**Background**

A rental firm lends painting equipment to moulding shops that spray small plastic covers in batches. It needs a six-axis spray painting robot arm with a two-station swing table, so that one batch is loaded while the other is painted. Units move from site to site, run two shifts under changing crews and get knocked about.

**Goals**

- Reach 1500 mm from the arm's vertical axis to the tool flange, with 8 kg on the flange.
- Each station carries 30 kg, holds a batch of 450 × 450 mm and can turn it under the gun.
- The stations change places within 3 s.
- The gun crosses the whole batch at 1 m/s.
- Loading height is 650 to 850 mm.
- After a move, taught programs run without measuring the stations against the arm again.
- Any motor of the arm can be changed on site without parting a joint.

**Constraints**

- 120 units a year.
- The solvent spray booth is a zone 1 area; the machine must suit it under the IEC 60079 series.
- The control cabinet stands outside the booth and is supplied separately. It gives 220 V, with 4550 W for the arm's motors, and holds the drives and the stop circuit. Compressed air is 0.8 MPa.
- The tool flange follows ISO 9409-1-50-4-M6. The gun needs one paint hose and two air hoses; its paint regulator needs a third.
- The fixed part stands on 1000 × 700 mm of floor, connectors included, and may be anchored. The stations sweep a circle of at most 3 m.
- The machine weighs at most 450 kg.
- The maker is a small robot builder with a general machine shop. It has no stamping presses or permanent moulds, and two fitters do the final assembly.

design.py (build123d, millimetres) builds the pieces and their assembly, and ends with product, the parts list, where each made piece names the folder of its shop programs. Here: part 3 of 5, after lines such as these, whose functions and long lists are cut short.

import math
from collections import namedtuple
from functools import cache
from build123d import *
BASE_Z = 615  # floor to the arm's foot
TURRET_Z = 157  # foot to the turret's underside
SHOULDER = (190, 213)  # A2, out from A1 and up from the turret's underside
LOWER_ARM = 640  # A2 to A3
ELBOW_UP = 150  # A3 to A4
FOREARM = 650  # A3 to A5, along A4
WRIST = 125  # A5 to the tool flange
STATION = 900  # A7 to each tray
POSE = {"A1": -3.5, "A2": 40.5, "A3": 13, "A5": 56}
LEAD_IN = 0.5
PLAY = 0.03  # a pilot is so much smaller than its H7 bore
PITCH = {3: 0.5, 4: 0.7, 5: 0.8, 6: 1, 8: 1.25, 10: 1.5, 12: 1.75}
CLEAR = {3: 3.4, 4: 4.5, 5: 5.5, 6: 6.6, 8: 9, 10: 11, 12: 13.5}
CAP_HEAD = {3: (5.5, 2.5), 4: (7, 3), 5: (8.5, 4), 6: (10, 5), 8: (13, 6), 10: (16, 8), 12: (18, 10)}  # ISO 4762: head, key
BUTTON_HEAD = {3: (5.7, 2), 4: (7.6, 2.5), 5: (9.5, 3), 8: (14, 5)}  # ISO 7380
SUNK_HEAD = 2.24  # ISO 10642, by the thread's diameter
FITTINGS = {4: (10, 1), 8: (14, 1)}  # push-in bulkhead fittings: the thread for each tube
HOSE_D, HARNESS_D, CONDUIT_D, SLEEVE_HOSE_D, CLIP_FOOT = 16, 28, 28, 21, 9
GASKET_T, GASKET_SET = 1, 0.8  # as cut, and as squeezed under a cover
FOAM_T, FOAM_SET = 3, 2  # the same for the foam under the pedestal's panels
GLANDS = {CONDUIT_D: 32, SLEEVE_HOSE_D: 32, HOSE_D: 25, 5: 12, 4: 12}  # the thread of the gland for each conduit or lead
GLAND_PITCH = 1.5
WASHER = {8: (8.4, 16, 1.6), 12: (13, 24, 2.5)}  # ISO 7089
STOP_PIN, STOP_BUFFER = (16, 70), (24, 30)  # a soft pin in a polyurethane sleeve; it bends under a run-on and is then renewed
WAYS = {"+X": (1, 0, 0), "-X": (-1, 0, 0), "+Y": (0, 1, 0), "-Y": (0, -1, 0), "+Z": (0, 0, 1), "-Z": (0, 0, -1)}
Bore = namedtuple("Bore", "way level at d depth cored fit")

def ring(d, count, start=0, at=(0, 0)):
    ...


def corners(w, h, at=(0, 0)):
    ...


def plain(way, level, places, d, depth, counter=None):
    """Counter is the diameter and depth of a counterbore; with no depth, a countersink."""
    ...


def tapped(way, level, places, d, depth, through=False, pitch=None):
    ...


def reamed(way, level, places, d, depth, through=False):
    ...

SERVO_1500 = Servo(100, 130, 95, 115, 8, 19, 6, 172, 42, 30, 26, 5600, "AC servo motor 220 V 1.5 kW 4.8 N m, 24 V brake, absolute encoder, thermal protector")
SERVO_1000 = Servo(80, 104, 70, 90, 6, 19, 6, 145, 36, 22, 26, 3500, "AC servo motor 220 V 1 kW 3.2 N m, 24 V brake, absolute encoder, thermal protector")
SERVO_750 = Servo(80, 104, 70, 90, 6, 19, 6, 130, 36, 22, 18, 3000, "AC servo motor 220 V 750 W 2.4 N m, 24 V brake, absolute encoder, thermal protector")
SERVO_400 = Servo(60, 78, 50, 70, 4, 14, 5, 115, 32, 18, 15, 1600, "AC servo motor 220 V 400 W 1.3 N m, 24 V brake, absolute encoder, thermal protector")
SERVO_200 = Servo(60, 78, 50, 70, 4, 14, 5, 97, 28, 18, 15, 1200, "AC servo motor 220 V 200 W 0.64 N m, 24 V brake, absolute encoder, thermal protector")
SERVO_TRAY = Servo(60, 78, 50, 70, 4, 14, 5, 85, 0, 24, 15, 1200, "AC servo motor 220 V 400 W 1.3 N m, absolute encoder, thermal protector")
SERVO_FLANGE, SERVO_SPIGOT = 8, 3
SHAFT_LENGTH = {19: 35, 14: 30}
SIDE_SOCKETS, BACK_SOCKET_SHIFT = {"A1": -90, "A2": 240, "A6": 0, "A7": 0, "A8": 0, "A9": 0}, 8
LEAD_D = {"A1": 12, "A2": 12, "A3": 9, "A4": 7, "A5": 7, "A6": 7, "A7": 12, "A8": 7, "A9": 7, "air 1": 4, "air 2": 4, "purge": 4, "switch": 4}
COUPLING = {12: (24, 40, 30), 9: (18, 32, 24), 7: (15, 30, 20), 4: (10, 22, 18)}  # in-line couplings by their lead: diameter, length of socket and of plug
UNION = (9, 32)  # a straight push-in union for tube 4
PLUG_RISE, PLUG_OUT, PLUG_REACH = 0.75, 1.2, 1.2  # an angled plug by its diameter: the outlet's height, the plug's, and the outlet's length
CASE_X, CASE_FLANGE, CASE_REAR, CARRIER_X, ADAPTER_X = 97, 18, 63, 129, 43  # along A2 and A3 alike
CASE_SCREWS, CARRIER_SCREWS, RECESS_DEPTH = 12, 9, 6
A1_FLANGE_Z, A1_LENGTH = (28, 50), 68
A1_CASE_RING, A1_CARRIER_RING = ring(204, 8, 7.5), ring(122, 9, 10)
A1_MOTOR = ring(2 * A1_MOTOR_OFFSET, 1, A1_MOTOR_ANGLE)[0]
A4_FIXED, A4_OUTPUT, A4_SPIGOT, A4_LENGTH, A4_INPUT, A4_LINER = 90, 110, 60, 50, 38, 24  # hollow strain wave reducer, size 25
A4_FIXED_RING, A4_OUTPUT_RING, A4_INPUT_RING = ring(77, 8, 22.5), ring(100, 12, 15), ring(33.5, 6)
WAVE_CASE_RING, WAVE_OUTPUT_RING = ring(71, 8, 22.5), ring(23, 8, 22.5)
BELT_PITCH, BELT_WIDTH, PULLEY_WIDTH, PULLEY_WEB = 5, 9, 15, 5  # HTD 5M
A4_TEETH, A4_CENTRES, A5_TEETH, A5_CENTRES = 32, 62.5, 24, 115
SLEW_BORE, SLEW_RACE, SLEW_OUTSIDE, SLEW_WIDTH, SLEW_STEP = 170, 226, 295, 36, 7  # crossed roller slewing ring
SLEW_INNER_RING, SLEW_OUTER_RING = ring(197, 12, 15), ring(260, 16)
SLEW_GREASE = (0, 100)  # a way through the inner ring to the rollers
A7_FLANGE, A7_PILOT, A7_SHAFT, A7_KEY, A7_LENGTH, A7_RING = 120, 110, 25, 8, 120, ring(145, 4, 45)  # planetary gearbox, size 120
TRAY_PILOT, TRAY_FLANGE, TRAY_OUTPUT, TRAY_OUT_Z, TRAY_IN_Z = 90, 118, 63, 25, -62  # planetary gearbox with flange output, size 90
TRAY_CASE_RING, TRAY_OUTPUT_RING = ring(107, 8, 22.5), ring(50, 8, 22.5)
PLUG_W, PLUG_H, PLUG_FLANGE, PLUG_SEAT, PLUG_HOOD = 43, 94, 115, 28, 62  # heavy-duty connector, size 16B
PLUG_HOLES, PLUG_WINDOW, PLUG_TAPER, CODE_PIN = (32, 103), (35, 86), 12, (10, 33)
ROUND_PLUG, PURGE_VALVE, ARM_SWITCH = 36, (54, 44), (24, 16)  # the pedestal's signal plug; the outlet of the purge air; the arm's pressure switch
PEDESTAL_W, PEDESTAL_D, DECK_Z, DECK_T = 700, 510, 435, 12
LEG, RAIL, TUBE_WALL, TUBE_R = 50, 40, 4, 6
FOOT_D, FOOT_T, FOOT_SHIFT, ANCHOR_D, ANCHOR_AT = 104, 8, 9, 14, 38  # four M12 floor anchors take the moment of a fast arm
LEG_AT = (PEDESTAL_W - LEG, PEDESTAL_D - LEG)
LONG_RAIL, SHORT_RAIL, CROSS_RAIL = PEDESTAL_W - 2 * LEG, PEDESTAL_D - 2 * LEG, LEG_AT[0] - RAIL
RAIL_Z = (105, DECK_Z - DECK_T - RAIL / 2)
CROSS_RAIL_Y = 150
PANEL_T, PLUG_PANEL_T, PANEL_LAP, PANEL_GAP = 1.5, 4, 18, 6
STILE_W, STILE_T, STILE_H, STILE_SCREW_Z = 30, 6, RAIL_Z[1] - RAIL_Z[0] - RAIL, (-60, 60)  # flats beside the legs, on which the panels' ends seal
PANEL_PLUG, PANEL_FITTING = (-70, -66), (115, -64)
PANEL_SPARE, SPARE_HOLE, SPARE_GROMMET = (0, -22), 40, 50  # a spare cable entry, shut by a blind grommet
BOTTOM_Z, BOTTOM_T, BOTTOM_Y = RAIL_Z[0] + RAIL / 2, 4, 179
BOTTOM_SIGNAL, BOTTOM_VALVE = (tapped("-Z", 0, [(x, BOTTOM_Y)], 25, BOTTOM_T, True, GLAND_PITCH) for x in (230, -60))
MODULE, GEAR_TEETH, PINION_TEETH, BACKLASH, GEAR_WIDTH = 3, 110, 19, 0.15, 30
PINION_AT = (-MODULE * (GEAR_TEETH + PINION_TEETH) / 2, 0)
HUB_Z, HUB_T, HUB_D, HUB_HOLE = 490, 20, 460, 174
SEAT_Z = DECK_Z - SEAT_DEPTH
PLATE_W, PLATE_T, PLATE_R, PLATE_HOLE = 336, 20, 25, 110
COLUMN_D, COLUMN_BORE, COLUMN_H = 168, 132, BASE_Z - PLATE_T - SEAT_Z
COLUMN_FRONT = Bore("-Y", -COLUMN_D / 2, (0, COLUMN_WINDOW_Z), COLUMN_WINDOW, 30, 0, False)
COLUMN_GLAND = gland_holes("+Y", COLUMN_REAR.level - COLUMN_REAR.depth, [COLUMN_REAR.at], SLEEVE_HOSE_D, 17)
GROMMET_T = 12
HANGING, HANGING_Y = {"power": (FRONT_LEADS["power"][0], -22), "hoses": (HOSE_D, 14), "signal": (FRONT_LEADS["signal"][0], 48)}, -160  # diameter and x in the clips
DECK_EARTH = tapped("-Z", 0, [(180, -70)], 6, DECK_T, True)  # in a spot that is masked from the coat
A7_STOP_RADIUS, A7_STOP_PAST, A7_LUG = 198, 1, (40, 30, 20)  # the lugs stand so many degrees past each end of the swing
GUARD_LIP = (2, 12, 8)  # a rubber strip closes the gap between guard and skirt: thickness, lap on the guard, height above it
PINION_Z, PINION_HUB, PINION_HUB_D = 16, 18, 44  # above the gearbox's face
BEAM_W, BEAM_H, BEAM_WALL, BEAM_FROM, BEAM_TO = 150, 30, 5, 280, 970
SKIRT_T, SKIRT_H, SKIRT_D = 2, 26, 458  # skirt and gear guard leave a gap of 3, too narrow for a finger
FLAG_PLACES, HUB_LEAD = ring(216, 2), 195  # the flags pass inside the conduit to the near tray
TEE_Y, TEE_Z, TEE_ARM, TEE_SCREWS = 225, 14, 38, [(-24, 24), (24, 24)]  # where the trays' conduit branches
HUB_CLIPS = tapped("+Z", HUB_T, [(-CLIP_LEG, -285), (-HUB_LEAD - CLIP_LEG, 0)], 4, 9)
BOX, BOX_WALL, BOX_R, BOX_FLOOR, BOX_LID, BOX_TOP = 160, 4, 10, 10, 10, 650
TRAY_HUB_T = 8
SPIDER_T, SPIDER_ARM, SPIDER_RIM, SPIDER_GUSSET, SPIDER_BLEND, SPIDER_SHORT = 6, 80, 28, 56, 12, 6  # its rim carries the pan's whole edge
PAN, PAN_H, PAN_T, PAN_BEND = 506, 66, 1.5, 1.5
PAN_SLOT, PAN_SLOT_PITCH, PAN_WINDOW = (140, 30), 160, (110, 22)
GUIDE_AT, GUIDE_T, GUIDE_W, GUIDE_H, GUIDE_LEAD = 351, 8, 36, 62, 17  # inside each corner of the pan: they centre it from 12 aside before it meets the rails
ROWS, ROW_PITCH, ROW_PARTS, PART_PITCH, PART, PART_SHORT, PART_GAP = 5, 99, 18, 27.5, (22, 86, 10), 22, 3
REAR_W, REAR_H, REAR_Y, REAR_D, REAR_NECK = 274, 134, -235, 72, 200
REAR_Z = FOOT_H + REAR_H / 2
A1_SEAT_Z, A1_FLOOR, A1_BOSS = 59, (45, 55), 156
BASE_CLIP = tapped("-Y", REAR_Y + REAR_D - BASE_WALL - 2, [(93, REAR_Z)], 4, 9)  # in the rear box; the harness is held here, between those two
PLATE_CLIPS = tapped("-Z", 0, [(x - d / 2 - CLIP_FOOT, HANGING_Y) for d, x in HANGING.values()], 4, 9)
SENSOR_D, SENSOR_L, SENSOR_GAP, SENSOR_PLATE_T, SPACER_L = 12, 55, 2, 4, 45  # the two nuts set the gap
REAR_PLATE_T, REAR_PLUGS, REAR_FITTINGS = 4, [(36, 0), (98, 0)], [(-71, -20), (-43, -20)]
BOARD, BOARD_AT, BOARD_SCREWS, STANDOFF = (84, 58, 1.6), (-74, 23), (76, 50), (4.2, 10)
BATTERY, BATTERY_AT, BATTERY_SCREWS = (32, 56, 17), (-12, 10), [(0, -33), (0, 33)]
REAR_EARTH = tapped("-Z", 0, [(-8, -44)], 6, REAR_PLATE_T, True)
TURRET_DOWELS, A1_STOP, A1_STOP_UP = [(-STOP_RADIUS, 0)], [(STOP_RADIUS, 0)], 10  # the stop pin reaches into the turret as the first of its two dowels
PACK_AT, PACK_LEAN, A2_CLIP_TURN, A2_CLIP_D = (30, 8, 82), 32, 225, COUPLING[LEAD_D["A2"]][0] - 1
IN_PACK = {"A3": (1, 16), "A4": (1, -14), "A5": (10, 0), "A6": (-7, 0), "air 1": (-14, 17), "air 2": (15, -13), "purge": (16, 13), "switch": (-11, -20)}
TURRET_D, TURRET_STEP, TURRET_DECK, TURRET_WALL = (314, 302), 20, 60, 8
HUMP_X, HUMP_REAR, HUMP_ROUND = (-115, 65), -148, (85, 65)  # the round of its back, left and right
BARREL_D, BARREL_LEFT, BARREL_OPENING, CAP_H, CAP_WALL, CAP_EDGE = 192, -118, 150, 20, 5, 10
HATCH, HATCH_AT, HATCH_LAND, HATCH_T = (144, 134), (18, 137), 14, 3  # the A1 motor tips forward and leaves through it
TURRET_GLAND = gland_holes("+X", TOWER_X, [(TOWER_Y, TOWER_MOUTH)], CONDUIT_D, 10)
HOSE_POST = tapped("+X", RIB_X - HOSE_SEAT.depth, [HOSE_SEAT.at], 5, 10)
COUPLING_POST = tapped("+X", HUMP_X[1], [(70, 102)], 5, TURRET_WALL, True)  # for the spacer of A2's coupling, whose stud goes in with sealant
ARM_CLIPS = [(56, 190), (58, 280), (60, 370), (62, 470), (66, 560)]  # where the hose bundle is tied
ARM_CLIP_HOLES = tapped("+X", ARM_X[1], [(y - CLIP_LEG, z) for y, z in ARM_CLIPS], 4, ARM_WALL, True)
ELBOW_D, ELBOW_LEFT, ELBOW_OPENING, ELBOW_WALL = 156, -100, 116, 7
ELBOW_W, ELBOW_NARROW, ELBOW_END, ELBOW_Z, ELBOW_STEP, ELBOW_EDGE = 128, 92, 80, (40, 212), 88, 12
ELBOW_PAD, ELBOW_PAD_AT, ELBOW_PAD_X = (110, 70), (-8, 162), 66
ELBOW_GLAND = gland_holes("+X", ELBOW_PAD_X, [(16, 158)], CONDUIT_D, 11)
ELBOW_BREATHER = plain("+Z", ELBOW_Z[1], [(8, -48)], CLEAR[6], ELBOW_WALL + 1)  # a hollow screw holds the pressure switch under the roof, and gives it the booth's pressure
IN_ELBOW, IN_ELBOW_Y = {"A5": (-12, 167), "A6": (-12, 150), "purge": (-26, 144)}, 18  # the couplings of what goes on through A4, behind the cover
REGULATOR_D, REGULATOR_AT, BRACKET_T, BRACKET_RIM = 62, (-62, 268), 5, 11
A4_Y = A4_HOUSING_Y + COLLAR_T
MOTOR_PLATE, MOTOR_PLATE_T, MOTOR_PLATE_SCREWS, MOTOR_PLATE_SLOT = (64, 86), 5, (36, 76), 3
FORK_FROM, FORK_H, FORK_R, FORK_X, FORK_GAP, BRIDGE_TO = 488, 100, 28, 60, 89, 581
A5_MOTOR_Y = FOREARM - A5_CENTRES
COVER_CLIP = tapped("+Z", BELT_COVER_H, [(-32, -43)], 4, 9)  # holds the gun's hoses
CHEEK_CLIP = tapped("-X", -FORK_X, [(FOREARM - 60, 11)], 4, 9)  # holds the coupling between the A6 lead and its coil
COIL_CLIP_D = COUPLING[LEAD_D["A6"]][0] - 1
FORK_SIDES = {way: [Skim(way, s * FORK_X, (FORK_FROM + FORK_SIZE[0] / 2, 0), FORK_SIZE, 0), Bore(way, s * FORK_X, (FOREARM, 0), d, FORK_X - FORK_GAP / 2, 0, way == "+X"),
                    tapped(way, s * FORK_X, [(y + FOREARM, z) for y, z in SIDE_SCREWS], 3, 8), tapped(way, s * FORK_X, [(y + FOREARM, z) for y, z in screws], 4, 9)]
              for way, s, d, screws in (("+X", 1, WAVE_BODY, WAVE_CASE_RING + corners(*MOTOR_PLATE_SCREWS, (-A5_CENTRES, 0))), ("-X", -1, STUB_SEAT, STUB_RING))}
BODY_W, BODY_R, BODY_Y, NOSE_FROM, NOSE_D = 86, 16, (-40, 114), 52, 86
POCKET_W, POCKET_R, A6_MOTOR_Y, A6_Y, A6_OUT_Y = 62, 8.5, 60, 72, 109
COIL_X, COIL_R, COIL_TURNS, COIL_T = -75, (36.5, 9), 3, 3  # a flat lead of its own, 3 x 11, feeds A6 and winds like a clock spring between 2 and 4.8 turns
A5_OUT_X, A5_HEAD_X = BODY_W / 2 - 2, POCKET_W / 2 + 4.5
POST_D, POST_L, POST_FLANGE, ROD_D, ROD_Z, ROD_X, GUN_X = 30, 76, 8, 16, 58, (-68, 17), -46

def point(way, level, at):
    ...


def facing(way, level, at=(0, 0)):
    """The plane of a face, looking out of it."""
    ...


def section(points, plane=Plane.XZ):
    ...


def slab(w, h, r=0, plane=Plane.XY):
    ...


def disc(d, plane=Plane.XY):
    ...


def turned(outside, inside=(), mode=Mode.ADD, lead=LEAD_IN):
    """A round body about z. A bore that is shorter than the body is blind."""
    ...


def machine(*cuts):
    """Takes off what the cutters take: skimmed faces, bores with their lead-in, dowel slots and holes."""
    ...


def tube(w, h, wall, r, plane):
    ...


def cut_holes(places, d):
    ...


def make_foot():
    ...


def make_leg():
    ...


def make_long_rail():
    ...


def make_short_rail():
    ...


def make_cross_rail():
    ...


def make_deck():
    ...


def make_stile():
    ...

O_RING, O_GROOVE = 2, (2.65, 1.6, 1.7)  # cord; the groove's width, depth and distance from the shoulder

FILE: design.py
# ================================================================ bought parts
def threads(*groups):
    """The tapped holes of a piece, as the product lists them."""
    return [{"male": False, "d": h.d, "pitch": h.pitch, "from": tuple(point(h.way, h.level, at)), "to": tuple(point(h.way, h.level, at) - Vector(WAYS[h.way]) * h.depth)}
            for h in groups for at in h.places if h.pitch]


def stud(d, pitch, length):
    return [{"male": True, "d": d, "pitch": pitch, "from": (0, 0, 0), "to": (0, 0, -length)}]


def key(d, width, start, end, mode=Mode.ADD):
    """A parallel key on +x of a shaft (DIN 6885), or its way in a hub."""
    reach = d / 2 + 0.4 * width + (0.2 if mode == Mode.SUBTRACT else 0)
    extrude(slab(reach, width, 0, facing("+Z", start, (reach / 2, 0))), end - start, mode=mode)


def hexagon(flats, start, end, mode=Mode.ADD, at=(0, 0)):
    with BuildSketch(facing("+Z", start, at)) as sketch:
        RegularPolygon(flats / 2, 6, major_radius=False)
    extrude(sketch.sketch, end - start, mode=mode)


@cache
def screw(kind, d, length):
    shank = [(0, -length), (d / 2 - 0.6 * PITCH[d], -length), (d / 2, 0.6 * PITCH[d] - length), (d / 2, 0)]
    with BuildPart() as part:
        if kind == "ISO4762":
            head, flats = CAP_HEAD[d]
            revolve(section(shank + [(head / 2, 0), (head / 2, 0.9 * d), (head / 2 - 0.1 * d, d), (0, d)]), Axis.Z)
            hexagon(flats, 0.45 * d, d, Mode.SUBTRACT)
        elif kind == "ISO7380":
            head, flats = BUTTON_HEAD[d]
            revolve(section(shank + [(head / 2, 0), (head / 2, 0.08 * d), (0.42 * head, 0.27 * d), (0.62 * flats, 0.55 * d), (0, 0.55 * d)]), Axis.Z)
            hexagon(flats, 0.2 * d, 0.55 * d, Mode.SUBTRACT)
        elif kind == "ISO10642":
            revolve(section(shank[:-1] + [(d / 2, (1 - SUNK_HEAD) * d / 2), (SUNK_HEAD * d / 2, 0), (0, 0)]), Axis.Z)
            hexagon(BUTTON_HEAD[d][1], -0.45 * d, 0, Mode.SUBTRACT)
        else:
            revolve(section(shank + [(0, 0)]), Axis.Z)
            hexagon(d / 2, -0.4 * length, 0, Mode.SUBTRACT)
    return part.part


def round_part(outside, inside=(), *holes, lead=LEAD_IN):
    with BuildPart() as part:
        turned(outside, inside, lead=lead)
        machine(*holes)
    return part.part


SET_SCREW = (4, 5)


def set_screw_hole(d, shaft, z):
    return tapped("+Y", d / 2, [(0, z)], SET_SCREW[0], (d - shaft) / 2, True)


def keyed_hub(outside, servo):
    """An input gear, sun or wave generator on its motor's keyed shaft, with a set screw; z = 0 is the motor's face."""
    with BuildPart() as part:
        end = min(SHAFT_LENGTH[servo.shaft] + 1, outside[-1][2])
        turned(outside, [(servo.shaft + 0.02, outside[0][1], end)])
        key(servo.shaft, servo.key, outside[0][1], end, Mode.SUBTRACT)
        machine(set_screw_hole(outside[0][0], servo.shaft, HUB_SCREW_Z))
    return part.part


def servo_levels(s):
    """Where the stator, the brake and the encoder end, behind the flange."""
    return s.brake + s.encoder - s.length, s.encoder - s.length, -s.length


def servo_socket(s, axis):
    """The socket's face; its plug's outlet points along x."""
    if axis in SIDE_SOCKETS:
        can = s.side - 10 if s.brake else 0.4 * s.side + 20
        return facing("+Y", can / 2 + 1, (0, servo_levels(s)[0] - (s.plug + 3) / 2)).location * Rot(0, 0, SIDE_SOCKETS[axis])
    return Plane((0, -BACK_SOCKET_SHIFT, -s.length - 1), x_dir=(0, 1, 0), z_dir=(0, 0, -1)).location


def spigot(d, play=0, mode=Mode.ADD):
    """The keyed insert of a round socket, or its room in the plug."""
    with BuildSketch() as sketch:
        Circle(0.33 * d + play)
        with Locations((0.33 * d, 0)):
            Rectangle(2 + 2 * play, 1.5 + 2 * play)
    extrude(sketch.sketch, 3 + play, mode=mode)


def round_socket(d, *steps):
    with BuildPart() as part:
        turned(steps or [(d, -3.5, 0)], lead=0.3)
        spigot(d)
    return part.part


def angled_plug(d):
    with BuildPart() as part:
        turned([(d, 0, 0.35 * d), (d - 1.5, 0.35 * d, PLUG_OUT * d)])
        extrude(disc(0.72 * d, facing("+X", 0, (0, PLUG_RISE * d))), PLUG_REACH * d)
        spigot(d, 0.05, Mode.SUBTRACT)
    return part.part


def coupling_socket(lead):
    """It lies behind z = 0, on the lead that comes from the cabinet."""
    d, length, _ = COUPLING[lead]
    return round_socket(d, (lead + 4, -length, 6 - length), (d, 6 - length, 0))


def coupling_plug(lead):
    d, _, length = COUPLING[lead]
    with BuildPart() as part:
        turned([(d, 0, 8), (d - 1.5, 8, length - 6), (lead + 4, length - 6, length)], lead=0.3)
        spigot(d, 0.05, Mode.SUBTRACT)
    return part.part


def tube_union():
    d, half = UNION[0], UNION[1] / 2
    return round_part([(d, -half, -3), (d - 2, -3, 3), (d, 3, half)], [(LEAD_D["purge"], -half, -1), (2.5, -1, 1), (LEAD_D["purge"], 1, half)], lead=0.3)


def long_plug():
    """It stands on A5's axis and reaches through the stub, so that fingers grip it under the cable cover."""
    d, coil = SERVO_200.plug, -COIL_X - servo_socket(SERVO_200, "A6").position.Y
    with BuildPart() as part:
        turned([(d, 0, 7), (d - 4, 7, coil - 5.5), (d, coil - 5.5, coil + 5.5)])
        spigot(d, 0.05, Mode.SUBTRACT)
    return part.part


def servo_screws(s):
    return plain("-Z", -SERVO_FLANGE, ring(s.circle, 4, 45), CLEAR[s.screw], SERVO_FLANGE)


def servo_stator(s, axis):
    end, notch = servo_levels(s)[0], CAP_HEAD[s.screw][0] / 2 + 0.5
    with BuildPart() as part:
        with BuildSketch():
            Rectangle(s.side, s.side)
            Circle(s.across / 2, mode=Mode.INTERSECT)
        extrude(amount=end)
        with BuildSketch(Plane.XY.offset(-SERVO_FLANGE)):
            with PolarLocations(s.circle / 2 + 15 * math.sqrt(2), 4, 45, rotate=False):
                RectangleRounded(30 + 2 * notch, 30 + 2 * notch, notch)
        extrude(amount=end, mode=Mode.SUBTRACT)
        turned([(s.pilot - PLAY, -1, SERVO_SPIGOT)])
        turned([(s.shaft + 0.06, end - 1, end + 8), (0.55 * s.side + 1, end + 8, -10), (s.shaft + 0.06, -10, SERVO_SPIGOT + 1)], mode=Mode.SUBTRACT, lead=0.01)
        machine(servo_screws(s))
    return part.part


def servo_brake(s, axis):
    front, end, _ = servo_levels(s)
    with BuildPart() as part:
        turned([(s.side - 10, end, front)], [(s.shaft + 1, end, end + 8), (0.5 * s.side + 1, end + 8, end + 14), (s.shaft + 1, end + 14, front)])
        if axis in SIDE_SOCKETS:
            add(round_socket(s.plug).moved(servo_socket(s, axis)))
    return part.part


def servo_encoder(s, axis):
    _, front, end = servo_levels(s)
    with BuildPart() as part:
        turned([(0.4 * s.side + 20, end, front)], [(0.4 * s.side + 10, end + 4, front)], lead=1.5)
        if not s.brake or axis not in SIDE_SOCKETS:
            add(round_socket(s.plug).moved(servo_socket(s, axis)))
    return part.part


def servo_rotor(s, axis):
    stator, brake, end = servo_levels(s)
    lining = [(s.shaft, end + 10, brake + 8.5), (0.5 * s.side, brake + 8.5, brake + 13.5), (s.shaft, brake + 13.5, stator + 8.1)] if s.brake else [(s.shaft, end + 10, stator + 8.1)]
    with BuildPart() as part:
        turned([(0.4 * s.side + 6, end + 8, end + 10), *lining, (0.55 * s.side, stator + 8.1, -10.1), (s.shaft, -10.1, SHAFT_LENGTH[s.shaft])])
        key(s.shaft, s.key, SHAFT_LENGTH[s.shaft] - 20, SHAFT_LENGTH[s.shaft] - 2)
    return part.part


def cycloid_holes(g):
    """Case: flange and rear face. Carrier: output face, dowel, grease inlet and outlet."""
    return (plain("+Z", CASE_X + CASE_FLANGE, ring(g.circle, CASE_SCREWS, 15), CLEAR[g.screw], CASE_FLANGE - 1), tapped("-Z", CASE_REAR, ring(g.rear_circle, 4), g.rear_screw, 12),
            tapped("+Z", CARRIER_X, ring(g.out_circle, CARRIER_SCREWS), g.out_screw, 18), reamed("+Z", CARRIER_X, ring(g.out_circle, 1, 180), g.dowel, 10),
            tapped("+Z", CARRIER_X + 6, [(0, 0)], 6, 8), tapped("+Z", CARRIER_X + 6, [(13, 0)], 6, 8))


def cycloid_case(g):
    rear, front = CASE_REAR + RECESS_DEPTH, CASE_X + CASE_FLANGE
    return round_part([(g.body - PLAY, CASE_REAR, CASE_X), (g.flange, CASE_X, front, 4.5), (g.body - 1, front, CARRIER_X - 4)],
                      [(g.recess, CASE_REAR, rear), (g.carrier + 0.1, rear, 88), (g.carrier + 8.1, 88, 106), (g.carrier + 0.1, 106, CARRIER_X - 4)], *cycloid_holes(g)[:2])


def cycloid_carrier(g):
    rear = CASE_REAR + RECESS_DEPTH + 1
    return round_part([(g.carrier, rear, 88.05), (g.carrier + 8, 88.05, 105.95), (g.carrier, 105.95, CARRIER_X), (g.spigot - PLAY, CARRIER_X, CARRIER_X + 6)],
                      [(31, rear, 84), (18.2, 84, 114)], *cycloid_holes(g)[2:])


CYCLOID_INPUT, HUB_SCREW_Z = [(30, 6, 40), (18, 40, 70)], 13
A1_CASE_HOLES = plain("-Z", A1_FLANGE_Z[0], A1_CASE_RING, CLEAR[10], A1_FLANGE_Z[1] - A1_FLANGE_Z[0])
A1_CARRIER_HOLES = tapped("-Z", 0, A1_CARRIER_RING, 10, 17)
A4_FIXED_HOLES = tapped("-Z", 0, A4_FIXED_RING, 5, 10)
A4_OUTPUT_HOLES = plain("-Z", 24, A4_OUTPUT_RING, CLEAR[4], A4_LENGTH - 24)
A5_CASE_HOLES = plain("+Z", FORK_X + 8, WAVE_CASE_RING, CLEAR[4], 8)
A5_OUTPUT_HOLES = tapped("-Z", A5_OUT_X, WAVE_OUTPUT_RING, 4, 8)
A6_CASE_HOLES = plain("+Z", A6_Y + 14, WAVE_CASE_RING, CLEAR[4], 14)
A6_OUTPUT_HOLES = tapped("+Z", A6_OUT_Y, WAVE_OUTPUT_RING, 4, 8)
SLEW_INNER_HOLES = plain("+Z", SLEW_WIDTH, SLEW_INNER_RING, CLEAR[8], SLEW_WIDTH, (14, 11))
SLEW_GREASE_WAY = [plain("-Z", 0, [SLEW_GREASE], 4, 23), plain("+Y", SLEW_RACE / 2 + 4, [(0, 22)], 3, SLEW_RACE / 2 + 3 - SLEW_GREASE[1])]
SLEW_OUTER_HOLES = tapped("+Z", SLEW_STEP + SLEW_WIDTH, SLEW_OUTER_RING, 8, 17)
A7_CASE_HOLES = [plain("-Z", -15, A7_RING, CLEAR[8], 15), tapped("-Z", -A7_LENGTH, ring(SERVO_1000.circle, 4, 45), SERVO_1000.screw, 14)]
TRAY_CASE_HOLES = [plain("+Z", 8, TRAY_CASE_RING, CLEAR[5], 8), tapped("-Z", TRAY_IN_Z, ring(SERVO_TRAY.circle, 4, 45), SERVO_TRAY.screw, 10)]
TRAY_OUTPUT_HOLES = tapped("+Z", TRAY_OUT_Z, TRAY_OUTPUT_RING, 6, 13)
PULLEY_OUT = 12  # from a motor's face to its pulley
A4_INPUT_END = ELBOW_END - MOTOR_PLATE_T + PULLEY_OUT + PULLEY_WEB - A4_Y
A4_INPUT_HOLES = tapped("-Z", A4_INPUT_END, A4_INPUT_RING, 3, 7)
A4_PULLEY_HOLES = plain("-Z", 0, A4_INPUT_RING, CLEAR[3], PULLEY_WEB)


def a5_input():
    with BuildPart() as part:
        turned([(44, 56.2, 61.9), (SERVO_200.shaft, 61.9, FORK_X + 29)])
        key(SERVO_200.shaft, SERVO_200.key, FORK_X + 15, FORK_X + 28)
    return part.part


def a4_output():
    with BuildPart() as part:
        turned([(A4_OUTPUT, 24, A4_LENGTH, -4.5), (A4_SPIGOT - PLAY, A4_LENGTH, A4_LENGTH + 4)], [(45.1, 24, 44), (A4_LINER + 1, 44, A4_LENGTH + 4)])
        turned([(A4_LINER + 2, -38, A4_LENGTH)], [(A4_LINER, -38, A4_LENGTH)])
        machine(A4_OUTPUT_HOLES)
    return part.part


def a7_case():
    with BuildPart() as part:
        turned([(104, -A7_LENGTH, -95), (115, -95, -15), (A7_PILOT, -15, 4)])
        extrude(slab(A7_FLANGE, A7_FLANGE, 8), -15)
        turned([(SERVO_1000.pilot, -A7_LENGTH - 1, -A7_LENGTH + 4), (36, -A7_LENGTH + 4, -70), (90.1, -70, -20), (35.1, -20, 5)], mode=Mode.SUBTRACT, lead=0.01)
        machine(*A7_CASE_HOLES)
    return part.part


def a7_output():
    with BuildPart() as part:
        turned([(90, -69.9, -20.1), (35, -20.1, PINION_Z), (A7_SHAFT - 0.01, PINION_Z, PINION_Z + 46)], [(18.2, -69.9, -45)])
        key(A7_SHAFT, A7_KEY, PINION_Z + 2, PINION_Z + 44)
    return part.part


def pulley_screw(teeth, bore):
    return set_screw_hole(teeth * BELT_PITCH / math.pi - 1, bore, PULLEY_WIDTH / 2)


def pulley_blank(teeth):
    pitch = teeth * BELT_PITCH / math.pi
    with BuildPart() as part:
        with BuildSketch(Plane.XY.offset(2)):
            Circle(pitch / 2 - 0.57)
            cut_holes(ring(pitch - 2.2, teeth), 3.1)
        extrude(amount=PULLEY_WIDTH - 4)
        for z in (0, PULLEY_WIDTH - 2):
            extrude(disc(pitch + 4, Plane.XY.offset(z)), 2)
    return part.part


def pulley(teeth, bore, key_width):
    with BuildPart() as part:
        add(pulley_blank(teeth))
        extrude(disc(bore + 0.02), PULLEY_WIDTH, mode=Mode.SUBTRACT)
        key(bore, key_width, 0, PULLEY_WIDTH, Mode.SUBTRACT)
        machine(pulley_screw(teeth, bore))
    return part.part


def hollow_pulley():
    """It is centred on the A4 reducer's hollow shaft, and its web is screwed to the shaft's end."""
    with BuildPart() as part:
        add(pulley_blank(A4_TEETH))
        extrude(disc(A4_LINER + 4), PULLEY_WEB, mode=Mode.SUBTRACT)
        machine(Bore("+Z", PULLEY_WIDTH, (0, 0), A4_INPUT + 0.02, PULLEY_WIDTH - PULLEY_WEB, 0, True), A4_PULLEY_HOLES)
    return part.part


def belt(teeth, centres):
    """From the origin along +x; its teeth show on the two free runs."""
    inner = teeth * BELT_PITCH / math.pi - 1.1
    with BuildPart() as part:
        with BuildSketch(Plane.XY.offset((PULLEY_WIDTH - BELT_WIDTH) / 2)):
            with Locations((centres / 2, 0)):
                SlotCenterToCenter(centres, inner + 3.6)
                SlotCenterToCenter(centres, inner, mode=Mode.SUBTRACT)
                with GridLocations(BELT_PITCH, inner - 0.6, int(centres / BELT_PITCH) - 5, 2):
                    Circle(1.4)
        extrude(amount=BELT_WIDTH)
    return part.part


def lip_seal(shaft, bore, width):
    """Drawn free: its lip and its rim are squeezed when it is fitted."""
    r, out = shaft / 2, bore / 2 + 0.15
    with BuildPart() as part:
        revolve(section([(out, 0), (out, width), (r + 1, width), (r - 0.3, 0.4 * width), (r + 1, 0.25 * width), (r + 2, width - 1.5), (out - 1.5, width - 1.5), (out - 1.5, 0)]), Axis.Z)
    return part.part


def o_ring(bore):
    with BuildPart() as part:
        Torus((bore + O_RING) / 2, O_RING / 2)
    return part.part


SOCKET_HOLES = plain("+Z", 4, corners(*PLUG_HOLES), CLEAR[4], 4)
PLUG_GLAND, SOCKET_BACK = Vector(0, 0, PLUG_SEAT + PLUG_HOOD + 22), 14


def socket(code):
    """Code is the side on which its pin stands, so that no plug of the other kind goes in."""
    with BuildPart() as part:
        extrude(slab(PLUG_W, PLUG_FLANGE, 4), 4)
        extrude(slab(PLUG_W, PLUG_H, 4), PLUG_SEAT)
        extrude(slab(PLUG_WINDOW[0] - 1, PLUG_WINDOW[1] - 2, 3), -SOCKET_BACK)
        extrude(slab(PLUG_W - 9, PLUG_H - 14, 2, Plane.XY.offset(PLUG_SEAT)), -12, mode=Mode.SUBTRACT)
        extrude(disc(4, facing("+Z", PLUG_SEAT - 12, (code * CODE_PIN[0], CODE_PIN[1]))), 10)
        for x, y in corners(PLUG_W + 3, PLUG_H - 8):
            extrude(slab(34, 22, 5, facing("+X", x - 1.5, (y, PLUG_SEAT - 3))), 3)
        for s in (1, -1):
            extrude(slab(4, 10, 1.5, facing("+X", 0, (s * (PLUG_H / 2 + 10.5), PLUG_SEAT - 3))), PLUG_W / 2 + 1, both=True)
        machine(SOCKET_HOLES)
    return part.part


def plug(code):
    top, half = PLUG_SEAT + PLUG_HOOD, PLUG_H / 2
    with BuildPart() as part:
        with BuildSketch(Plane.YZ):
            side = [(half, PLUG_SEAT), (half, PLUG_SEAT + 14), (half - PLUG_TAPER, top)]
            Polygon(*side, *[(-y, z) for y, z in side[::-1]], align=None)
        extrude(amount=PLUG_W / 2 - 0.2, both=True)
        fillet(part.edges().filter_by(lambda e: e.center().Z > PLUG_SEAT + 1 and abs(e.center().X) > 1), 2.5)
        extrude(slab(PLUG_W - 9.2, PLUG_H - 14.2, 2, Plane.XY.offset(PLUG_SEAT)), -11)
        extrude(disc(4.4, facing("+Z", PLUG_SEAT - 11, (code * CODE_PIN[0], CODE_PIN[1]))), 10, mode=Mode.SUBTRACT)
    return part.part


def plug_gland():
    with BuildPart() as part:
        turned([(29, PLUG_SEAT + PLUG_HOOD, PLUG_GLAND.Z)], lead=2)
        hexagon(30, PLUG_SEAT + PLUG_HOOD, PLUG_SEAT + PLUG_HOOD + 5)
        hexagon(30, PLUG_GLAND.Z - 13, PLUG_GLAND.Z - 4)
    return part.part


FITTING_H, GLAND_H, GLAND_STUD, GLAND_SEAT = 20, 24, 9, 10


def air_fitting(hose):
    thread = FITTINGS[hose][0]
    with BuildPart() as part:
        turned([(thread, -12, 0), (thread + 2, 0, FITTING_H - 3), (thread + 3, FITTING_H - 3, FITTING_H)])
        hexagon(thread + 3, 0, 6)
        extrude(disc(hose), FITTING_H, both=True, mode=Mode.SUBTRACT)
    return part.part


MANIFOLD_L, MANIFOLD_PORTS = 34, ring(14, 3, 90)
MANIFOLD_HOLE = tapped("-Z", 0, [(0, 0)], FITTINGS[8][0], 9, True, FITTINGS[8][1])


def manifold():
    with BuildPart() as part:
        turned([(26, 0, MANIFOLD_L)], lead=1)
        extrude(disc(19, Plane.XY.offset(9)), 7, mode=Mode.SUBTRACT)
        machine(MANIFOLD_HOLE, plain("+Z", MANIFOLD_L, MANIFOLD_PORTS, LEAD_D["purge"], MANIFOLD_L - 16))
    return part.part


def purge_valve():
    """Its flap and its two switches lie in the bore and aren't drawn"""
    d, length = PURGE_VALVE
    with BuildPart() as part:
        turned([(BOTTOM_VALVE.d, -GLAND_STUD, 0), (32, 0, 8), (d, 8, length)], [(19, -GLAND_STUD, length)], lead=1)
        hexagon(32, 0, 6)
        extrude(disc(19), 6, mode=Mode.SUBTRACT)
    return part.part


SWITCH_HOLE, BREATHER_L = tapped("+Z", 0, [(0, 0)], 6, 8), 14


def arm_switch():
    """Its diaphragm lies between the hollow screw above and the room below, and isn't drawn"""
    d, height = ARM_SWITCH
    with BuildPart() as part:
        turned([(d, -height, 0)], lead=1)
        hexagon(d - 5, -height - 4, -height)
        machine(SWITCH_HOLE, plain("-Z", -height - 4, [(0, 0)], 3, 4))
    return part.part


def breather():
    with BuildPart() as part:
        turned([(6, -BREATHER_L, 0), (12, 0, 8)])
        hexagon(13, 1, 5)
        extrude(disc(2.5), BREATHER_L, both=True, mode=Mode.SUBTRACT)
    return part.part


def blind_grommet():
    """Drawn free: its neck is squeezed in the panel's hole."""
    return round_part([(SPARE_HOLE + 3, -2, 0), (SPARE_HOLE + 0.4, 0, PLUG_PANEL_T), (SPARE_GROMMET, PLUG_PANEL_T, PLUG_PANEL_T + 2.5)], [(SPARE_HOLE - 6, -2, PLUG_PANEL_T)], lead=1)


def grommet(bore, leads):
    with BuildPart() as part:
        turned([(bore + 0.4, 0, GROMMET_T)], lead=1)
        for d, *at in leads:
            extrude(disc(d, facing("+Z", 0, at)), GROMMET_T, mode=Mode.SUBTRACT)
    return part.part


SPACER_HOLE = tapped("+Z", SPACER_L, [(0, 0)], 5, 10)


def spacer():
    with BuildPart() as part:
        turned([(5, -8, 0)])
        hexagon(8, 0, SPACER_L)
        machine(SPACER_HOLE)
    return part.part


def grease_nozzle():
    """It stands beside the large gear and lays grease on the teeth as they pass."""
    height = HUB_Z - GEAR_WIDTH / 2 - DECK_Z
    with BuildPart() as part:
        turned([(6, -5, 0), (8, 0, 6), (6, 6, height + 4)], [(3, -5, height + 2)])
        machine(plain("+X", 3, [(0, height)], 2.5, 2))
    return part.part


def guard_lip():
    r, (t, lap, up) = SKIRT_D / 2, GUARD_LIP
    with BuildPart() as part:
        revolve(section([(r, -lap), (r + t, -lap), (r + t, up), (r - 0.2, up), (r - 0.2, up - 2), (r + 1, up - 4), (r + 1, 0), (r, 0)]), Axis.Z)
    return part.part


TEE_HOLES = plain("+Z", 3, TEE_SCREWS, CLEAR[4], 3)


def conduit_tee():
    with BuildPart() as part:
        extrude(slab(64, 40, 4, facing("+Z", 0, (0, 12))), 3)
        for more, mode in ((6, Mode.ADD), (-4, Mode.SUBTRACT)):
            extrude(disc(SLEEVE_HOSE_D + more, facing("+X", 0, (0, TEE_Z))), TEE_ARM, both=True, mode=mode)
            extrude(disc(HOSE_D + more + 1, facing("+Y", 0, (0, TEE_Z))), TEE_ARM, mode=mode)
        machine(TEE_HOLES)
    return part.part


def screw_plug():
    with BuildPart() as part:
        turned([(6, -6, 0), (10, 0, 3)])
        hexagon(3, 0, 3, Mode.SUBTRACT)
    return part.part


def gland(conduit):
    thread = GLANDS[conduit]
    with BuildPart() as part:
        turned([(thread, -GLAND_STUD, 0), (thread + 3, 0, GLAND_SEAT), (thread + 6, GLAND_SEAT, GLAND_H)], lead=1)
        hexagon(thread + 4, 0, 6)
        turned([(min(thread - 6, conduit + 0.1), -GLAND_STUD - 1, GLAND_SEAT), (conduit + 0.2, GLAND_SEAT, GLAND_H + 1)], mode=Mode.SUBTRACT)
    return part.part


GLAND_NECK, GLAND_BEND = 8, 26


def angled_gland(conduit):
    """Its nut swivels, so that the outlet can be set along x."""
    thread, top = GLANDS[conduit], GLAND_NECK + GLAND_BEND
    outlet, about = facing("+X", GLAND_BEND, (0, top)), Axis((GLAND_BEND, 0, GLAND_NECK), (0, 1, 0))
    with BuildPart() as part:
        turned([(thread, -GLAND_STUD, GLAND_NECK)])
        hexagon(thread + 4, 0, 6)
        revolve(disc(thread - 4, Plane.XY.offset(GLAND_NECK)), about, 90)
        extrude(disc(thread + 2, outlet), GLAND_H)
        extrude(disc(conduit - 2, Plane.XY.offset(GLAND_NECK)), -GLAND_NECK - GLAND_STUD, mode=Mode.SUBTRACT)
        revolve(disc(conduit - 2, Plane.XY.offset(GLAND_NECK)), about, 90, mode=Mode.SUBTRACT)
        extrude(disc(conduit + 0.2, outlet), GLAND_H, mode=Mode.SUBTRACT)
    return part.part


def clip_rise(d):
    return d / 2 + 1.6


def hose_clip(d, screw_d=4):
    leg = d / 2 + CLIP_FOOT
    with BuildPart() as part:
        with BuildSketch(Plane.XZ):
            with Locations((leg, clip_rise(d))):
                Circle(d / 2 + 1.5)
            with Locations((leg / 2 - 3, 0.5)):
                Rectangle(leg + 6, 1)
            cut_holes([(leg, clip_rise(d))], d + 1)
        extrude(amount=5, both=True)
        machine(plain("+Z", 1, [(0, 0)], CLEAR[screw_d], 1))
    return part.part


def earth_lug():
    with BuildPart() as part:
        with BuildSketch():
            SlotCenterPoint((-4, 0), (0, 0), 12)
            cut_holes([(0, 0)], CLEAR[6])
        extrude(amount=1)
        extrude(disc(5, facing("-X", -9, (0, 2.6))), 10)
    return part.part


def tube_plug():
    with BuildPart() as part:
        extrude(slab(BEAM_W, BEAM_H, 1), 3)
        extrude(tube(BEAM_W - 2 * BEAM_WALL + 0.04, BEAM_H - 2 * BEAM_WALL + 0.04, 2, 0, Plane.XY), -10)
    return part.part


BATTERY_HOLES = plain("+Z", 2, BATTERY_SCREWS, CLEAR[3], 2)


def battery_pack():
    with BuildPart() as part:
        extrude(slab(*BATTERY[:2], 4), BATTERY[2])
        extrude(slab(12, BATTERY[1] + 20, 3), 2)
        machine(BATTERY_HOLES)
    return part.part


REGULATOR_HOLES = tapped("-X", -REGULATOR_D / 2 - 2, [(-10, 0), (10, 0)], 5, 9)


def regulator():
    r = REGULATOR_D / 2
    with BuildPart() as part:
        with BuildSketch(Plane.XZ) as profile:
            Polygon((0, -34), (8, -34), (8, -22), (r - 7, -22), (r - 7, -6), (r, -6), (r, 8), (r - 3, 8), (r - 3, 32), (5, 34), (5, 42), (0, 42), align=None)
            fillet(profile.vertices().filter_by(lambda v: abs(v.Y - 32) < 0.1), 15)
        revolve(axis=Axis.Z)
        extrude(slab(32, 12, 2, facing("+X", -r - 2)), 12)
        extrude(disc(12, facing("+Y", 0, (0, -14))), r + 8, both=True)
        machine(REGULATOR_HOLES)
    return part.part


GUN_SET_SCREW = tapped("+Y", 18, [(0, 0)], 6, 11, True)
GUN_PORTS = {"air": (10, -32, 21), "paint": (-10, -32, 21), "trigger": (0, -32, -23)}

def spray_gun():
    """Sprays along +z; it is clamped on the rod, which runs along x."""
    with BuildPart() as part:
        turned([(14, -42, -30), (32, -30, -16), (24, -16, 38), (36, 38, 52), (26, 52, 56)], lead=1)
        extrude(slab(40, 36, 5, Plane.XY.offset(-16)), 48)
        for x in (-10, 10):
            extrude(slab(6, 9, 2, facing("+Z", 55, (x, 0))), 8)
        for x, y, z in GUN_PORTS.values():
            extrude(disc(10, facing("+Y", y, (x, z))), 18)
        extrude(disc(ROD_D, Plane.YZ), 21, both=True, mode=Mode.SUBTRACT)
        machine(GUN_SET_SCREW)
    return part.part


def workpieces():
    """One row of small covers, a long and a short one end to end at each place, on a carrier strip, whose two pegs drop into the pan's slots and hold it while the tray spins."""
    with BuildPart() as cover:
        for length, s in ((PART[1] - PART_SHORT - PART_GAP, -1), (PART_SHORT, 1)):
            extrude(slab(PART[0], length, 7, facing("+Z", 0, (0, s * (PART[1] - length) / 2))), PART[2])
        chamfer(cover.edges().group_by(Axis.Z)[-1], 2.5)
    with BuildPart() as part:
        with GridLocations(PART_PITCH, 1, ROW_PARTS, 1):
            add(cover.part)
        extrude(slab(PART_PITCH * (ROW_PARTS - 1), PART[1] - PART_SHORT), 2)
        for s in (1, -1):
            extrude(disc(PAN_SLOT[1] - 0.6, facing("-Z", 0, (s * (PAN_SLOT_PITCH + (PAN_SLOT[0] - PAN_SLOT[1]) / 2), 0))), 8)
    return part.part


def locknut():
    with BuildPart() as part:
        hexagon(18, 0, 6)
        extrude(disc(SENSOR_D), 6, mode=Mode.SUBTRACT)
    return part.part


GROUND = Location()
BASE = Pos(0, 0, BASE_Z)
TURRET = BASE * Pos(0, 0, TURRET_Z) * Rot(0, 0, POSE["A1"])
ARM = TURRET * Pos(0, *SHOULDER) * Rot(-POSE["A2"], 0, 0)
ELBOW = ARM * Pos(0, 0, LOWER_ARM) * Rot(-POSE["A3"], 0, 0)
FORE = ELBOW * Pos(0, 0, ELBOW_UP)
HAND = FORE * Pos(0, FOREARM, 0) * Rot(-POSE["A5"], 0, 0)
HUB = Pos(0, 0, HUB_Z)


def on(link, way, level, at=(0, 0)):
    return link * facing(way, level, at).location


def seats(frames, *groups, sink=0):
    """Where the screws, pins or fittings of these holes sit."""
    frames = frames if isinstance(frames, list) else [frames]
    return [on(f, h.way, h.level, at) * Pos(0, 0, -sink - (h.counter[1] if h.counter else 0)) for f in frames for h in groups for at in h.places]


def aimed(link, origin, shaft, socket_way):
    return link * Plane(origin, x_dir=Vector(socket_way).cross(Vector(shaft)), z_dir=shaft).location


def spot(frame, *p):
    return tuple((frame * Pos(*p)).position)


def heading(frame, way=(0, 0, 1)):
    return tuple((frame * Pos(*way)).position - frame.position)


DECK = Pos(0, 0, DECK_Z - DECK_T)
SIDES = {length: [Rot(0, 0, turn) * Pos(0, -out / 2, 0) for turn in turns] for length, out, turns in ((LONG_RAIL, LEG_AT[1], (0, 180)), (SHORT_RAIL, LEG_AT[0], (270, 90)))}
BOTTOM = Pos(0, 0, BOTTOM_Z)
PANEL_FACES = {length: [on(side, "-Y", -RAIL / 2, (0, sum(RAIL_Z) / 2)) for side in sides] for length, sides in SIDES.items()}
STILES = [face * Pos(s * (length - STILE_W) / 2, 0, -STILE_T) for length, faces in PANEL_FACES.items() for face in faces for s in (-1, 1)]
PANEL_FACES[LONG_RAIL].append(on(BOTTOM, "-Z", 0))
PANELS = {length: [face * Pos(0, 0, FOAM_SET) for face in faces] for length, faces in PANEL_FACES.items()}
PLUG_PANEL = PANELS[SHORT_RAIL][1]
MANIFOLD, OUTLET = on(PLUG_PANEL, "-Z", 0, PANEL_FITTING), seats(BOTTOM, BOTTOM_VALVE)[0]
SIGNAL_SOCKET = seats(BOTTOM, BOTTOM_SIGNAL, sink=-8)[0] * Rot(0, 0, 90)
A7_LUGS = [on(GROUND, "+X", -STOP_BUFFER[0] / 2 - A7_STOP_RADIUS * math.sin(math.radians(A7_STOP_PAST)) - A7_LUG[2], (s * A7_STOP_RADIUS, DECK_Z)) for s in (1, -1)]
STOPS = [TURRET * Pos(*A1_STOP[0], A1_STOP_UP - STOP_PIN[1]), HUB * Pos(0, A7_STOP_RADIUS, HUB_T - STOP_PIN[1])]
COLUMN, PLATE = Pos(0, 0, SEAT_Z), Pos(0, 0, BASE_Z - PLATE_T)
WINDOW, TRAY_GLAND = on(COLUMN, "-Y", -COLUMN_BORE / 2, COLUMN_FRONT.at), seats(COLUMN, COLUMN_GLAND)[0]
HANGERS = dict(zip(HANGING, seats(PLATE, PLATE_CLIPS)))
SQUEEZED = Pos(0, 0, GASKET_SET)
A7_BOX = DECK * Pos(*PINION_AT)
A7_OUT = A7_BOX * Rot(0, 0, 180)
PINION = A7_OUT * Pos(0, 0, PINION_Z)
GEAR = HUB * Pos(0, 0, -GEAR_WIDTH)
BEAMS = [HUB * Rot(0, 0, turn) for turn in (180, 0)]  # the loading side, the booth's side
FLOORS = [beam * Pos(0, STATION, 0) for beam in BEAMS]
BOXES, TEE = [floor * Pos(0, 0, BOX_FLOOR) for floor in FLOORS], HUB * Pos(0, TEE_Y, HUB_T)
LIDS = [floor * Pos(0, 0, BOX_TOP - HUB_Z) for floor in FLOORS]
TRAYS = [lid * Pos(0, 0, TRAY_OUT_Z) for lid in LIDS]
SPIDERS = [tray * Pos(0, 0, TRAY_HUB_T) for tray in TRAYS]
PANS = [spider * Pos(0, 0, SPIDER_T + PAN_H - PAN_T) for spider in SPIDERS]
GUIDES = [spider * Rot(0, 0, 45 + 90 * k) * Pos(GUIDE_AT, GUIDE_T / 2, SPIDER_T) * Rot(90, 0, 0) for spider in SPIDERS for k in range(4)]
REAR_FACE = on(BASE, "-Y", REAR_Y, (0, REAR_Z))
REAR = REAR_FACE * SQUEEZED
SOCKETS = [PLUG_PANEL * Pos(*PANEL_PLUG, PLUG_PANEL_T)] + [REAR * Pos(*at, REAR_PLATE_T) for at in REAR_PLUGS]
CELLS, CARD = on(REAR, "-Z", 0, BATTERY_AT), on(REAR, "-Z", -STANDOFF[1] + REAR_PLATE_T, BOARD_AT)
A1_UNIT, A2_UNIT, A3_UNIT = TURRET * Pos(0, 0, A1_SEAT_Z - TURRET_Z), on(TURRET, "+X", 0, SHOULDER), on(ELBOW, "+X", 0)
A1_OUT, A2_OUT, A3_OUT = BASE * Pos(0, 0, A1_SEAT_Z), on(ARM, "+X", 0), on(ARM, "+X", 0, (0, LOWER_ARM))
A4_UNIT, A5_UNIT, A6_UNIT = on(FORE, "+Y", A4_Y), on(FORE, "+X", 0, (FOREARM, 0)), on(HAND, "+Y", 0)
A4_PLATE = on(FORE, "+Y", ELBOW_END - MOTOR_PLATE_T, (0, -A4_CENTRES)) * Rot(0, 0, 90)
A5_PLATE = on(FORE, "+X", FORK_X, (A5_MOTOR_Y, 0))
A4_PULLEYS = [on(FORE, "+Y", ELBOW_END - MOTOR_PLATE_T + PULLEY_OUT, (0, z)) for z in (0, -A4_CENTRES)]
COVER_FACES = [on(TURRET, "-X", BARREL_LEFT, SHOULDER), on(ELBOW, "-X", ELBOW_LEFT), on(TURRET, "-X", BARREL_LEFT, HATCH_AT), on(ELBOW, "-Y", -ELBOW_END), on(HAND, "-Y", BODY_Y[0])]
SHOULDER_CAP, ELBOW_END_CAP, TURRET_HATCH_AT, COVER, WRIST_CAP = (face * SQUEEZED for face in COVER_FACES)
BRACKET = on(ELBOW, "+X", ELBOW_PAD_X)
REGULATOR = ELBOW * Pos(ELBOW_PAD_X + BRACKET_T + REGULATOR_D / 2 + 2, *REGULATOR_AT)
CHEEKS = [on(FORE, "+X", FORK_X, (FOREARM, 0)), on(FORE, "-X", -FORK_X, (FOREARM, 0))]
SIDE_COVERS = [cheek * SQUEEZED for cheek in CHEEKS]
FLANGE, POST = on(HAND, "+Y", A6_OUT_Y), on(HAND, "+Y", WRIST)
GUN = POST * Pos(GUN_X, 0, ROD_Z)
CLIPS = seats(ARM, ARM_CLIP_HOLES) + seats(HUB, HUB_CLIPS) + [HANGERS["hoses"]] + [seat * Rot(0, 0, 90) for seat in seats(SIDE_COVERS[0], COVER_CLIP)]
CLIP_BODIES, HARNESS_CLIP = ["arm"] * len(ARM_CLIPS) + ["beam"] * len(HUB_CLIPS.places) + ["frame", "forearm"], seats(BASE, BASE_CLIP)[0] * Rot(0, 0, 180)
HOSE_GUIDE = seats(TURRET, HOSE_POST, sink=-SPACER_L)[0] * Rot(0, 0, 90)
LEAD_CLIP, BREATHER = seats(FORE, CHEEK_CLIP)[0] * Rot(0, 0, -90), seats(ELBOW, ELBOW_BREATHER)[0]
A2_SPACER = on(TURRET, "-X", HUMP_X[1] - TURRET_WALL, COUPLING_POST.places[0])
A2_CLIP = A2_SPACER * Pos(0, 0, SPACER_L) * Rot(0, 0, A2_CLIP_TURN)
PRESSURE_SWITCH = BREATHER * Pos(0, 0, -ELBOW_BREATHER.depth)
# each coupling by its body and its lead; z runs with the lead, away from the cabinet
COUPLINGS = {("turret", lead): TURRET * Pos(*PACK_AT) * Rot(0, PACK_LEAN, 0) * Pos(*at) for lead, at in IN_PACK.items()}
COUPLINGS["turret", "A2"] = on(A2_CLIP, "+Y", 14, (A2_CLIP_D / 2 + CLIP_FOOT, clip_rise(A2_CLIP_D)))
COUPLINGS |= {("elbow", lead): on(ELBOW, "+Y", IN_ELBOW_Y, at) for lead, at in IN_ELBOW.items()}
COUPLINGS["forearm", "A6"] = on(LEAD_CLIP, "+Y", 6, (COIL_CLIP_D / 2 + CLIP_FOOT, clip_rise(COIL_CLIP_D)))
COUPLED = {"A2 lead": ["A2"], "A3 lead": ["A3"], "Lead": ["A4", "A5", "A6"], "Switch lead": ["switch"], "Tube": ["air 1", "air 2", "purge"]}
EARTHS = seats(DECK, DECK_EARTH) + seats(REAR, REAR_EARTH)
ARM_GLANDS = seats(TURRET, TURRET_GLAND) + seats(ELBOW, ELBOW_GLAND)
SENSOR = Pos(*FLAG_PLACES[1], HUB_Z + HUB_T + 4.4 + SENSOR_GAP + SENSOR_L)
SENSOR_SEAT = PLATE * Pos(0, 0, -SPACER_L - SENSOR_PLATE_T)

# each axis: its servo, where that stands, and on which body
MOTORS = {"A1": (SERVO_1500, aimed(TURRET, (*A1_MOTOR, 0), (0, 0, -1), (-A1_MOTOR[0], -A1_MOTOR[1], 0)), "turret"),
          "A2": (SERVO_1500, aimed(TURRET, (ADAPTER_X, *SHOULDER), (1, 0, 0), (0, -1, 0)), "turret"),
          "A3": (SERVO_750, aimed(ELBOW, (ADAPTER_X, 0, 0), (1, 0, 0), (0, -1, 0)), "elbow"),
          "A4": (SERVO_400, aimed(FORE, (0, ELBOW_END - MOTOR_PLATE_T, -A4_CENTRES), (0, 1, 0), (0, 0, 1)), "elbow"),
          "A5": (SERVO_200, aimed(FORE, (FORK_X, A5_MOTOR_Y, 0), (1, 0, 0), (0, -1, 0)), "forearm"),
          "A6": (SERVO_200, aimed(HAND, (0, A6_MOTOR_Y, 0), (0, 1, 0), (-1, 0, 0)), "wrist"),
          "A7": (SERVO_1000, aimed(A7_BOX, (0, 0, -A7_LENGTH), (0, 0, 1), (1, 0, 0)), "frame"),
          "A8": (SERVO_TRAY, aimed(LIDS[0], (0, 0, TRAY_IN_Z), (0, 0, 1), (0, -1, 0)), "beam"),
          "A9": (SERVO_TRAY, aimed(LIDS[1], (0, 0, TRAY_IN_Z), (0, 0, 1), (0, -1, 0)), "beam")}
SHAFT = {axis: motor[1] for axis, motor in MOTORS.items()}
MOTOR_PLUGS = {axis: place * servo_socket(s, axis) for axis, (s, place, body) in MOTORS.items()}
A5_PULLEYS = [A5_UNIT * Pos(0, 0, FORK_X + PULLEY_OUT + 2), SHAFT["A5"] * Pos(0, 0, PULLEY_OUT + 2)]
SET_SCREWS = {f"{axis} rotor": on(place, "+Y", s.shaft / 2 + SET_SCREW[1], (0, {"A4": PULLEY_OUT + PULLEY_WIDTH / 2, "A5": PULLEY_OUT + 2 + PULLEY_WIDTH / 2}.get(axis, HUB_SCREW_Z)))
              for axis, (s, place, body) in MOTORS.items()}
SET_SCREWS["A5 input"] = on(A5_PULLEYS[0], "+Y", SERVO_200.shaft / 2 + SET_SCREW[1], (0, PULLEY_WIDTH / 2))

BLUE, WHITE, BLACK, STEEL, DARK = "#1f55c8 paint", "#e4e6e0 paint", "#17191a paint", "steel", "blackened steel"
IRON, CAST_ALU, ALU, S235, DC01, CR_MO, STAINLESS = "ductile iron", "aluminium A356", "aluminium 6061-T6", "mild steel S235", "steel DC01", "alloy steel 42CrMo4", "stainless steel 304"
RUBBER, FOAM, BRIGHT = "rubber FKM", "foam", "stainless steel"
A1_NAME = "hollow two-stage cycloidal reducer 50C, 112:1, 490 N m, with centre gear and input gear"
A2_NAME, A3_NAME = "two-stage cycloidal reducer 42N, 126:1, 412 N m, with input gear", "two-stage cycloidal reducer 25N, 108:1, 245 N m, with input gear"
A4_NAME = "hollow strain wave reducer size 25, 50:1, 51 N m, with crossed roller bearing for 258 N m of tilt"
A5_NAME = "strain wave reducer size 17, 80:1, 29 N m, with input shaft and crossed roller bearing"
A6_NAME = "strain wave reducer size 17, 50:1, 21 N m, with crossed roller bearing"
A7_NAME, TRAY_NAME = "planetary gearbox size 120, 20:1, 230 N m", "planetary gearbox size 90, 50:1, 130 N m, flange output on taper rollers"
SLEW_NAME = "crossed roller slewing bearing 170 x 295 x 43, with a grease way"
PLUG_NAME = "heavy-duty connector 16B for power, 12 poles of 40 A, 34 of 10 A and earth, 400 V, coded, latched, with gasket"
SIGNAL_NAME = "heavy-duty connector 16B for signals, 40 poles of 10 A and earth, coded otherwise, latched, with gasket"
ROUND_NAME = "round bayonet connector for signals, 61 poles, keyed, sealed bulkhead socket M25x1.5"
PIECES, PLACES, BODIES = {}, {}, {}


def copies(name, shape, bodies, places, entry):
    """Books the copies of a piece; they are shared out evenly over the bodies named."""
    places, bodies = places if isinstance(places, list) else [places], bodies if isinstance(bodies, list) else [bodies]
    PIECES[name], PLACES[name] = entry, places
    for k in range(len(places)):
        BODIES.setdefault(bodies[k * len(bodies) // len(places)], []).append(f"{name}-{k + 1}")
    return [place * shape for place in places]


def made(name, shape, bodies, places, material, finish, *holes):
    entry = {"folder": name.lower().replace(" ", "_"), "material": material, "finish": finish}
    return copies(name, shape, bodies, places, entry | ({"threads": threads(*holes)} if holes else {}))


def bought(name, shape, bodies, places, what, grams, finish=STEEL, material="steel", **more):
    return copies(name, shape, bodies, places, {"bought": what, "grams": grams, "finish": finish, "material": material, **more})


def screws(name, size, bodies, places, kind="ISO4762", finish=DARK):
    return copies(name, screw(kind, *size), bodies, places, {"bought": f"{kind} M{size[0]}x{size[1]}", "finish": finish})


def washers(name, d, bodies, places):
    bore, outside, t = WASHER[d]
    return copies(name, round_part([(outside, 0, t)], [(bore, 0, t)], lead=0.1), bodies, places, {"bought": f"ISO7089 M{d}", "finish": "zinc steel"})


def dowels(name, d, length, body, places):
    return copies(name, round_part([(d, 0, length)], lead=0.1 * d), body, places, {"bought": f"ISO2338 {d}x{length}"})


def glands(name, conduit, bodies, places, grams):
    return bought(name, gland(conduit), bodies, places, f"gland M{GLANDS[conduit]}x{GLAND_PITCH} for {conduit}, with sealing washer", grams, "black plastic", "PA6",
                  threads=stud(GLANDS[conduit], GLAND_PITCH, GLAND_STUD))


def servo(axis, part):
    s, place, body = MOTORS[axis]
    shape, share, finish = {"stator": (servo_stator, 0.55 if s.brake else 0.7, "black paint"), "brake": (servo_brake, 0.17, "aluminium"),
                            "encoder": (servo_encoder, 0.05, "black plastic"), "rotor": (servo_rotor, 0.23 if s.brake else 0.25, STEEL)}[part]
    return bought(f"{axis} {part}", shape(s, axis), f"{axis} rotor" if part == "rotor" else body, place, s.name, round(s.grams * share), finish)


def motor_plug(axis):
    s, place, body = MOTORS[axis]
    return bought(f"{axis} plug", long_plug() if axis == "A6" else angled_plug(s.plug), body, MOTOR_PLUGS[axis], s.name, {26: 110, 18: 40, 15: 25}[s.plug], "nickel", "brass")


def motor_screws(axis, length):
    s, place, body = MOTORS[axis]
    return screws(f"{axis} motor screw", (s.screw, length), body, seats(place, servo_screws(s)))


def motor_hub(name, axes, outside, what, grams):
    s = MOTORS[axes[0]][0]
    return bought(name, keyed_hub(outside, s), [f"{axis} rotor" for axis in axes], [SHAFT[axis] for axis in axes], what, grams, threads=threads(set_screw_hole(outside[0][0], s.shaft, HUB_SCREW_Z)))


def timing_pulley(name, teeth, bore, key_width, bodies, places, grams):
    return bought(name, pulley(teeth, bore, key_width), bodies, places, f"timing pulley HTD 5M, {teeth} teeth, bore {bore}", grams, "aluminium", "aluminium", threads=threads(pulley_screw(teeth, bore)))


def coupled(kind):
    """The bodies and the places of one kind of coupling."""
    found = [(body, place) for (body, lead), place in COUPLINGS.items() if lead in COUPLED[kind]]
    return [body for body, place in found], [place for body, place in found]


def couplings(kind, half):
    lead = LEAD_D[COUPLED[kind][0]]
    what = "M8, 3 poles, blue, Ex ia" if kind == "Switch lead" else "for a servo's lead: power, brake, encoder, protector, screen and earth, 250 V"
    return bought(f"{kind} {half}", (coupling_plug if half == "plug" else coupling_socket)(lead), *coupled(kind), f"in-line coupling {COUPLING[lead][0]}, keyed, locking, {what}",
                  {12: 45, 9: 22, 7: 14, 4: 5}[lead], "nickel", "brass")


def face_screws(frames, t, places):
    return seats(frames, plain("+Z", t, places, 0, t))


if __name__ == "__main__":
    TWO_TRAYS, FKM = ["near tray", "far tray"], dict(finish="black rubber", material=RUBBER)
    SPACER = dict(what="hex spacer M5 x 45, male and female", grams=19, finish="zinc steel", threads=stud(5, PITCH[5], 8) + threads(SPACER_HOLE))
    # Blackened cap screws are class 12.9. Every screw gets thread locker, which also seals the threads that go through a wall;
    # the earth studs get none. Motor, reducer and gearbox flanges, both ends of the column, the base's foot, the turret, the stub and the A4 housing
    # are put on with liquid sealant, which is not drawn
    assembly = Compound(children=[
        *made("Deck", make_deck(), "frame", DECK, S235, BLACK),  # Deck
        *made("Leg", make_leg(), "frame", [Pos(x, y, FOOT_T) for x, y in corners(*LEG_AT)], S235, BLACK),  # Leg
        *made("Foot", make_foot(), "frame", [Pos(x, y) * Rot(0, 0, 45 + 90 * k) for k, (x, y) in enumerate(corners(LEG_AT[0] + 2 * FOOT_SHIFT, LEG_AT[1] + 2 * FOOT_SHIFT))], S235, BLACK),  # Foot
        *made("Long rail", make_long_rail(), "frame", [side * Pos(0, 0, z) * Rot(0, 180 * k, 0) for side in SIDES[LONG_RAIL] for k, z in enumerate(RAIL_Z)], S235, BLACK),  # Long rail
        *made("Short rail", make_short_rail(), "frame", [side * Pos(0, 0, z) * Rot(0, 180 * k, 0) for side in SIDES[SHORT_RAIL] for k, z in enumerate(RAIL_Z)], S235, BLACK),  # Short rail
        *made("Cross rail", make_cross_rail(), "frame", [Pos(0, s * CROSS_RAIL_Y, RAIL_Z[1]) for s in (1, -1)], S235, BLACK),  # Cross rail
        *made("Stile", make_stile(), "frame", STILES, S235, BLACK),  # Stile
